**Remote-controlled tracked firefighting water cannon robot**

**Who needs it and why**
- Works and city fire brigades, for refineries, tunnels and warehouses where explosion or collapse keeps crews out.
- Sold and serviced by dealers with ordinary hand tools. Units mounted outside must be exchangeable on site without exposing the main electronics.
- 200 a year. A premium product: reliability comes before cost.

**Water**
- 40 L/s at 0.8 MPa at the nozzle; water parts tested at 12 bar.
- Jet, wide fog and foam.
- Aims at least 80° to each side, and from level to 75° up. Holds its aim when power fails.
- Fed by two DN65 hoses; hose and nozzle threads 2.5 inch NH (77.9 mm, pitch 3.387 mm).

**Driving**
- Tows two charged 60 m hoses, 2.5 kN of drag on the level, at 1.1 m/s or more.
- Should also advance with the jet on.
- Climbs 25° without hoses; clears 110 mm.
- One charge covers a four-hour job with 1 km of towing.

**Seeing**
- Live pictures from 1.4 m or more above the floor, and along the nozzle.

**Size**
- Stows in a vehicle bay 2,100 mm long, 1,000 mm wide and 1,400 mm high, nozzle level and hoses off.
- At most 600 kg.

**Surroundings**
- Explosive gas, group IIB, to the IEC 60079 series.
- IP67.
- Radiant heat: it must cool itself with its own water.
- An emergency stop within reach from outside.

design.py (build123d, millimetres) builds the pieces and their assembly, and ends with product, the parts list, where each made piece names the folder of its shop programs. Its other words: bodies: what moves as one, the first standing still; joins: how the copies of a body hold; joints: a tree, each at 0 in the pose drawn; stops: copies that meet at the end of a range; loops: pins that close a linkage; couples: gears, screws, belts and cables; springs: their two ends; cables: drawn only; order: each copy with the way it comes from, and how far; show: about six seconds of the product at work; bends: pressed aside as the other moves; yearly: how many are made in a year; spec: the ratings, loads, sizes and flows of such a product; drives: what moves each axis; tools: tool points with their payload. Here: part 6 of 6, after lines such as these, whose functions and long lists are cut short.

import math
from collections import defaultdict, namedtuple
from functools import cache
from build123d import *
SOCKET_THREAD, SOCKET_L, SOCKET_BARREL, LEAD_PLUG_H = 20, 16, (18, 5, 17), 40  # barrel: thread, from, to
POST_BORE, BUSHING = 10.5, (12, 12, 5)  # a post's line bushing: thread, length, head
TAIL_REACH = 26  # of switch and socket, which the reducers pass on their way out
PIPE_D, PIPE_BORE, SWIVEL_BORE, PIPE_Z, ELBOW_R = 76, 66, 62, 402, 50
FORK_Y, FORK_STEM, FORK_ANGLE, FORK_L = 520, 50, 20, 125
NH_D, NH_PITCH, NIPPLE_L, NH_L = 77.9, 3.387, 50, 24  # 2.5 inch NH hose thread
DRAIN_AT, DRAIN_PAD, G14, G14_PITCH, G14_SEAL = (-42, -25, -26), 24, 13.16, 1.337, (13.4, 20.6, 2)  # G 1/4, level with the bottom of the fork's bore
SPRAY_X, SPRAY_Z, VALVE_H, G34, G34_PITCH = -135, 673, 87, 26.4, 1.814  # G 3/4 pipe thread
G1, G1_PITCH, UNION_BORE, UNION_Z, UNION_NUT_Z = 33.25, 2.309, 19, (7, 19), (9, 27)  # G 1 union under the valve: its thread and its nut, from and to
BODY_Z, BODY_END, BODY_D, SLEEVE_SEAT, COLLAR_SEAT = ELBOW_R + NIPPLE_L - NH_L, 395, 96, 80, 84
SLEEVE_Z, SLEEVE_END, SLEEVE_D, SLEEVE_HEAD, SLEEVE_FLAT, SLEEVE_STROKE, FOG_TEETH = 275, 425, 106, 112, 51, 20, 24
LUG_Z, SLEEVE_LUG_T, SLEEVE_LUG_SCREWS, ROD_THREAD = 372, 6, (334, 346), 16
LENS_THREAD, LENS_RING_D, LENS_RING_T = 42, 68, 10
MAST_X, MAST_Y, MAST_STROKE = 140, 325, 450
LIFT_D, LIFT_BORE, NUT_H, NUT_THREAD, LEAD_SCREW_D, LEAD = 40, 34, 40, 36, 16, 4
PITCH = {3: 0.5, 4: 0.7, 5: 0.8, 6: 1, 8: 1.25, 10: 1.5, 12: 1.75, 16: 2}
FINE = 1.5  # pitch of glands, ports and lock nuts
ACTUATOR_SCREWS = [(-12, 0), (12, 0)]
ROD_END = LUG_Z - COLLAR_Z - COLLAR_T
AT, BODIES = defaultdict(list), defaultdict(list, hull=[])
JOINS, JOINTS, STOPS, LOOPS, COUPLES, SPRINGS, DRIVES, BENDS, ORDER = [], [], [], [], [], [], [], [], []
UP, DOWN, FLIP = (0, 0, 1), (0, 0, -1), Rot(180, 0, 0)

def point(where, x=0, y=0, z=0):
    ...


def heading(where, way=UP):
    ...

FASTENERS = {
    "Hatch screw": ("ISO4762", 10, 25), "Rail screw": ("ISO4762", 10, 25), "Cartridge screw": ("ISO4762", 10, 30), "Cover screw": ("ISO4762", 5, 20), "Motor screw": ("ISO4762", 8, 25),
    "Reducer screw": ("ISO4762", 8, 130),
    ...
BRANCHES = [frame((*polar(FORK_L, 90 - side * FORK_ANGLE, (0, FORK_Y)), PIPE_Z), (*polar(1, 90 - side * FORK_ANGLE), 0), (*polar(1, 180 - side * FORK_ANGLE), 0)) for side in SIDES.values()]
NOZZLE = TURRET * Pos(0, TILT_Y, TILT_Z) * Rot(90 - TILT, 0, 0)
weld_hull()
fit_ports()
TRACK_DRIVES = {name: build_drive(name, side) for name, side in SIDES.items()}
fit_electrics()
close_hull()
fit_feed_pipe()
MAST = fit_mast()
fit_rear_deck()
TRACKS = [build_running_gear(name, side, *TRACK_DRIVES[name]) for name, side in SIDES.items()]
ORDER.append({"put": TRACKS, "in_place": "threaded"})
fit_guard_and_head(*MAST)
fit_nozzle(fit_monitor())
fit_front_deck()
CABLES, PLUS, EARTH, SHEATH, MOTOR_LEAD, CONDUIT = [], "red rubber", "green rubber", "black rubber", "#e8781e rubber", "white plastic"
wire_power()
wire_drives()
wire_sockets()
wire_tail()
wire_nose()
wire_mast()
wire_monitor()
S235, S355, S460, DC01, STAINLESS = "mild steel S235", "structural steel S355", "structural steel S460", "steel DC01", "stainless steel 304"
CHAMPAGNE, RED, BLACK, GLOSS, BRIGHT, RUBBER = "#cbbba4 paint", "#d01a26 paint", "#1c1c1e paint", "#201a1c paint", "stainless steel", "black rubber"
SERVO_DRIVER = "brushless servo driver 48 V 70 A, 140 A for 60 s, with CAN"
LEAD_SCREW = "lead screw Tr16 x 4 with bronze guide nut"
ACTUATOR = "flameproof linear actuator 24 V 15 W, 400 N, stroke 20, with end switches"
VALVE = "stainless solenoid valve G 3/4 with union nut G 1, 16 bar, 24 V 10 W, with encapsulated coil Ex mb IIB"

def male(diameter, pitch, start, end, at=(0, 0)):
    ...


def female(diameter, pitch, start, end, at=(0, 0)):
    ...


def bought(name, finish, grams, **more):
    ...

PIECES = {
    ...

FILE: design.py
    "Lead nut": bought(LEAD_SCREW, "bronze", 620, threads=[male(NUT_THREAD, FINE, NUT_H, NUT_H + 14)]),
    "Actuator": bought(ACTUATOR, BLACK, 520, threads=[female(5, PITCH[5], 0, 12, at) for at in ACTUATOR_SCREWS]),
    "Actuator rod": bought(ACTUATOR, BRIGHT, 70, threads=[male(8, PITCH[8], ROD_END, ROD_END + ROD_THREAD)]),
    "Spray valve": bought(VALVE, BRIGHT, 620, threads=[female(G34, G34_PITCH, VALVE_H, VALVE_H - 16)]),
    "Valve coil": bought(VALVE, BLACK, 380),
    "Valve nut": bought(VALVE, BRIGHT, 90, threads=[female(G1, G1_PITCH, UNION_NUT_Z[0], UNION_NUT_Z[1] - 3)]),
    "Spray nipple": bought("stainless union nipple G 3/4 x G 1, flat-sealing", BRIGHT, 130, threads=[male(G34, G34_PITCH, 0, -14), male(G1, G1_PITCH, *UNION_Z)]),
    "Spray strainer": bought("stainless thimble strainer for a G 1 union, mesh 0.25", BRIGHT, 15),
    "Drain valve": bought("automatic drain valve G 1/4, 16 bar, open under 0.3 bar", BRIGHT, 45, threads=[male(G14, G14_PITCH, 0, -11)]),
    "Switch boss": bought("stainless weld-on boss G 1/4 for a pipe of 76", BRIGHT, 32, material=STAINLESS, threads=[female(G14, G14_PITCH, 0, -12)]),
    "Pressure switch": bought("flameproof pressure switch G 1/4, 16 bar, opens at 1 bar, Ex d IIB, 24 V", BRIGHT, 350, threads=[male(G14, G14_PITCH, 0, -11)]),
    "Hose coupling": bought("self-releasing hose coupling DN65 with check flap and latch solenoid 24 V 20 W", BLACK, 1900, threads=[female(NH_D, NH_PITCH, 0, NH_L)]),
    "Battery": bought("lithium battery 48 V 60 Ah in a steel case with grips, with plug, protection board and thermistor", "#27408b paint", 29000),
    "Left driver": bought(SERVO_DRIVER, BLACK, 650),
    "Right driver": bought(SERVO_DRIVER, BLACK, 650),
    "Contactor": bought("contactor 48 V 200 A with precharge, coil 24 V", "black plastic", 430),
    "Main fuse": bought("fuse holder with fuses 58 V 200 A, 20 A and 20 A", "black plastic", 160),
    "Converter 24 V": bought("converter 48 V to 24 V 360 W", "aluminium", 300),
    "Converter 12 V": bought("converter 48 V to 12 V 120 W", "aluminium", 280),
    "Command radio": bought("data radio 433 MHz, 12 V 2 W", "aluminium", 110),
    "Video radio": bought("video radio 1.4 GHz with four inputs and sound, 12 V 10 W", "aluminium", 150),
    "Terminal block": bought("gel-filled terminal block IP68 with sealed entries, 8 ways, 24 V 10 A", "grey plastic", 45),
    "Turret junction": bought("potted junction box IP68 with three sockets, 24 V 10 A", "black plastic", 70),
    "Nose junction": bought("potted junction box IP68 with five sockets, 12 V 5 A", "black plastic", 80),
    "Gas sensor": bought("four-gas sensor IP67 behind a membrane, with potted lead hub and sealed plugs, 12 V 1 W", "grey plastic", 120),
    "Camera": bought("flameproof camera IP68, 12 V 3 W, with toughened window", "#14161a plastic", 210, threads=[male(LENS_THREAD, FINE, 0, 12)]),
    "Lamp": bought("sealed LED lamp 12 V 5 W", "#4a4a4a paint", 70, threads=[male(24, FINE, 0, -30)]),
    "Nose camera": bought("sealed driving camera 12 V 2 W", "blackened steel", 90, threads=[male(24, FINE, 0, -30)]),
    "Range sensor": bought("ultrasonic range sensor 12 V", BRIGHT, 45, threads=[male(16, FINE, 0, -30)]),
    "Heat sensor": bought("sealed infrared temperature sensor 12 V", BRIGHT, 25, threads=[male(12, 1, 0, -28)]),
    "Microphone": bought("waterproof microphone 12 V", BLACK, 15, threads=[male(12, 1, 0, -18)]),
    "End switch": bought("all-metal inductive proximity switch M8, range 2, 24 V", BRIGHT, 15, threads=[male(8, 1, 0, -3.6)]),
    "Stop button": bought("flameproof emergency stop button 22 mm in a stainless body, Ex d IIB, 24 V 6 A", "#d81e1e paint", 190, material=STAINLESS, threads=[male(22, FINE, 0, -12)]),
    "Main switch": bought("flameproof key switch 48 V 20 A", "black plastic", 80, threads=[male(22, FINE, 0, -TAIL_REACH)]),
    "Charge socket": bought("flameproof charging socket with cap, 58 V 20 A", "black plastic", 70, threads=[male(24, FINE, 0, -TAIL_REACH)]),
    "Breather": bought("flameproof breather and relief valve M25, IP67, opens at 0.2 bar", BRIGHT, 150, threads=[male(25, FINE, 0, -14)]),
    "Alarm": bought("flameproof sounder and beacon in a stainless body with potted M20 stem, Ex d IIB, 24 V 3 W", "#e08a1e paint", 330, material=STAINLESS, threads=[male(SOCKET_THREAD, FINE, 0, -SOCKET_L)]),
    "Antenna": bought("whip antenna with loading coil on a potted flameproof coupler, Ex d IIB", BLACK, 190, threads=[male(16, FINE, 0, -12)]),
    "Tow eye": bought("eye bolt DIN 580 M16", "zinc steel", 290, threads=[male(16, PITCH[16], 0, -27)]),
    "Handle": bought("bow handle, 120 between screws M6", "black plastic", 45, material="nylon PA66"),
    "Grease nipple": bought("stainless grease nipple DIN 71412 M8 x 1", BRIGHT, 5, threads=[male(8, 1, 0, -6)]),
    "Grooved mount": bought("grooved rubber mount 20 x 26, M6 stud", RUBBER, 16, threads=[male(6, 1, 0, -10)]),
    "Clinch nut": {"bought": "CLINCH M4"},
    "Cable clip": bought("P-clip 6 for M4", "black plastic", 1, material="nylon PA66"),
    "Standoff": {"bought": "STANDOFF M3x12"},
    "Grommet": bought("cable grommet 4 x 10 x 2", RUBBER, 1, material="rubber EPDM"),
    "Blanking plug": bought("blanking plug for a hole of 11", RUBBER, 1, material="rubber EPDM"),
    "Gland": {"bought": "GLAND M16", "finish": "nickel"},
    "Hull socket": bought("flameproof bulkhead socket M20 with potted tail, Ex d IIB, IP68, 8 ways, 24 V 10 A, each of the ten in its own coding", "nickel", 70, threads=[male(SOCKET_THREAD, FINE, 0, -SOCKET_L), male(SOCKET_BARREL[0], 1, *SOCKET_BARREL[1:])]),
    "Lead plug": bought("keyed flameproof plug with coupling nut and cable grip, Ex d IIB, IP68, 8 ways, 24 V 10 A, in its socket's coding", "nickel", 60, threads=[female(SOCKET_BARREL[0], 1, SOCKET_BARREL[1] + 2, SOCKET_BARREL[2])]),
    "Line bushing": bought("flameproof potted line bushing M12, Ex d IIB, 24 V 6 A or coaxial", "nickel", 18, threads=[male(BUSHING[0], FINE, 0, -BUSHING[1])]),
}
for name, piece in PIECES.items():
    if "bought" not in piece:
        piece.setdefault("folder", name.lower().replace(" ", "_"))
for name, (standard, diameter, length) in FASTENERS.items():
    size = {"ISO4032": "", "ISO10511": "", "ISO4035": f"x{FINE}"}.get(standard, f"x{length}")
    PIECES[name] = {"bought": f"{standard} M{diameter}{size}", "finish": BRIGHT}
PIECES["Hatch screw"] = bought("self-sealing socket screw M10 x 25, stainless A4-80, with an O-ring under its head", BRIGHT, 26, threads=[male(10, PITCH[10], 0, -FASTENERS["Hatch screw"][2])])

product = {
    "name": "Tracked firefighting robot",
    "yearly": 200,
    "pieces": PIECES,
    "bodies": dict(BODIES),
    "joins": JOINS,
    "joints": JOINTS,
    "stops": STOPS,
    "loops": LOOPS,
    "couples": COUPLES,
    "springs": SPRINGS,
    "bends": BENDS,
    "drives": DRIVES,
    "tools": [{"on": "Nozzle body-1", "at": point(NOZZLE, z=BODY_END), "payload_kg": 2}],  # the water in the nozzle and the foam in its tube
    # Rails and what they feed:
    #   48 V, 200 A: battery > fuse 200 A > contactor > both servo drivers (70 A each, 140 A for 60 s) > track motors, on 25 mm2 and on three cores of 16 mm2. Each encoder goes to its driver.
    #     Each driver has its own return to the battery, whose minus is bonded to the hull at the earth screw.
    #   48 V, 20 A: battery > fuse 20 A > key switch > both converters, and back to the battery. Charging socket > fuse 20 A > the battery's protection board.
    #   24 V, 15 A: converter > control board. H-bridges of 6 A drive the pan, tilt and lift motors and the nozzle's actuator, and their encoders and the mast's end
    #     switches come back to it; low-side switches work both brakes (0.8 A), the contactor's coil, the spray valve, the hose latches and the alarm.
    #   12 V, 3 A: the board's regulator > lamps, cameras, microphone, range, gas and heat sensors and the small motors' encoders.
    #     Each 24 V and 12 V feed that leaves the hull has its own resettable fuse on the board.
    #   12 V, 10 A: converter > both radios. The nose, nozzle and head cables bring video and sound back to the board, which passes them on to the video radio.
    #   The stop button lies in the feed of the contactor's coil, the brakes and the H-bridges' enable: pressed, it drops the drives and the brakes close.
    #   One CAN bus runs from the board to both drivers and stays inside the hull. A second serves the encoders and sensors outside; each has its own clamped
    #     transceiver that bears 60 V, so a burnt lead leaves the tracks under control. A serial line goes to the command radio; each radio has its antenna.
    #   Each outside lead plugs into a flameproof socket in the hull; stop button and antennas are wired through the line bushings in their posts.
    #     Board plugs of equal size have coding pegs, each pair its own.
    #   The board's attitude sensor lets the controller ease the tracks' pull when jet and hoses together lift the nose by 3 degrees.
    #     The pressure switch on the feed pipe opens when water runs, and the controller then caps their pull; a broken lead does the same.
    "cables": CABLES,
    "order": ORDER,
    "show": [
        {"move": {"left track": 360, "right track": 360}, "seconds": 1.5},
        {"move": {"mast lift": MAST_STROKE, "tilt": 35}, "seconds": 1.5},
        {"move": {"pan": 65, "nozzle sleeve": -SLEEVE_STROKE}, "seconds": 1.5},
        {"move": {"pan": -35, "tilt": -10, "nozzle sleeve": 0}, "seconds": 1.5},
    ],
    "spec": {
        "grams": 520000,
        "volts": 48,
        "ip": 67,
        "loads": [{"on": "Nozzle body-1", "newtons": 1600, "way": heading(NOZZLE, DOWN), "at": point(NOZZLE, z=BODY_END)},  # the jet's recoil
                  {"on": "Inlet fork-1", "newtons": 2500, "way": [0, 1, 0], "at": [0, FORK_Y, PIPE_Z]},  # two full hoses in tow
                  {"in": "Waterway-1", "bar": 12}],  # the test pressure
        "flows": [{"of": "water", "bar": 8, "in": point(branch, z=NIPPLE_L + 60), "out": point(NOZZLE, x=22, z=BODY_END - 12)} for branch in BRANCHES],
    },
}
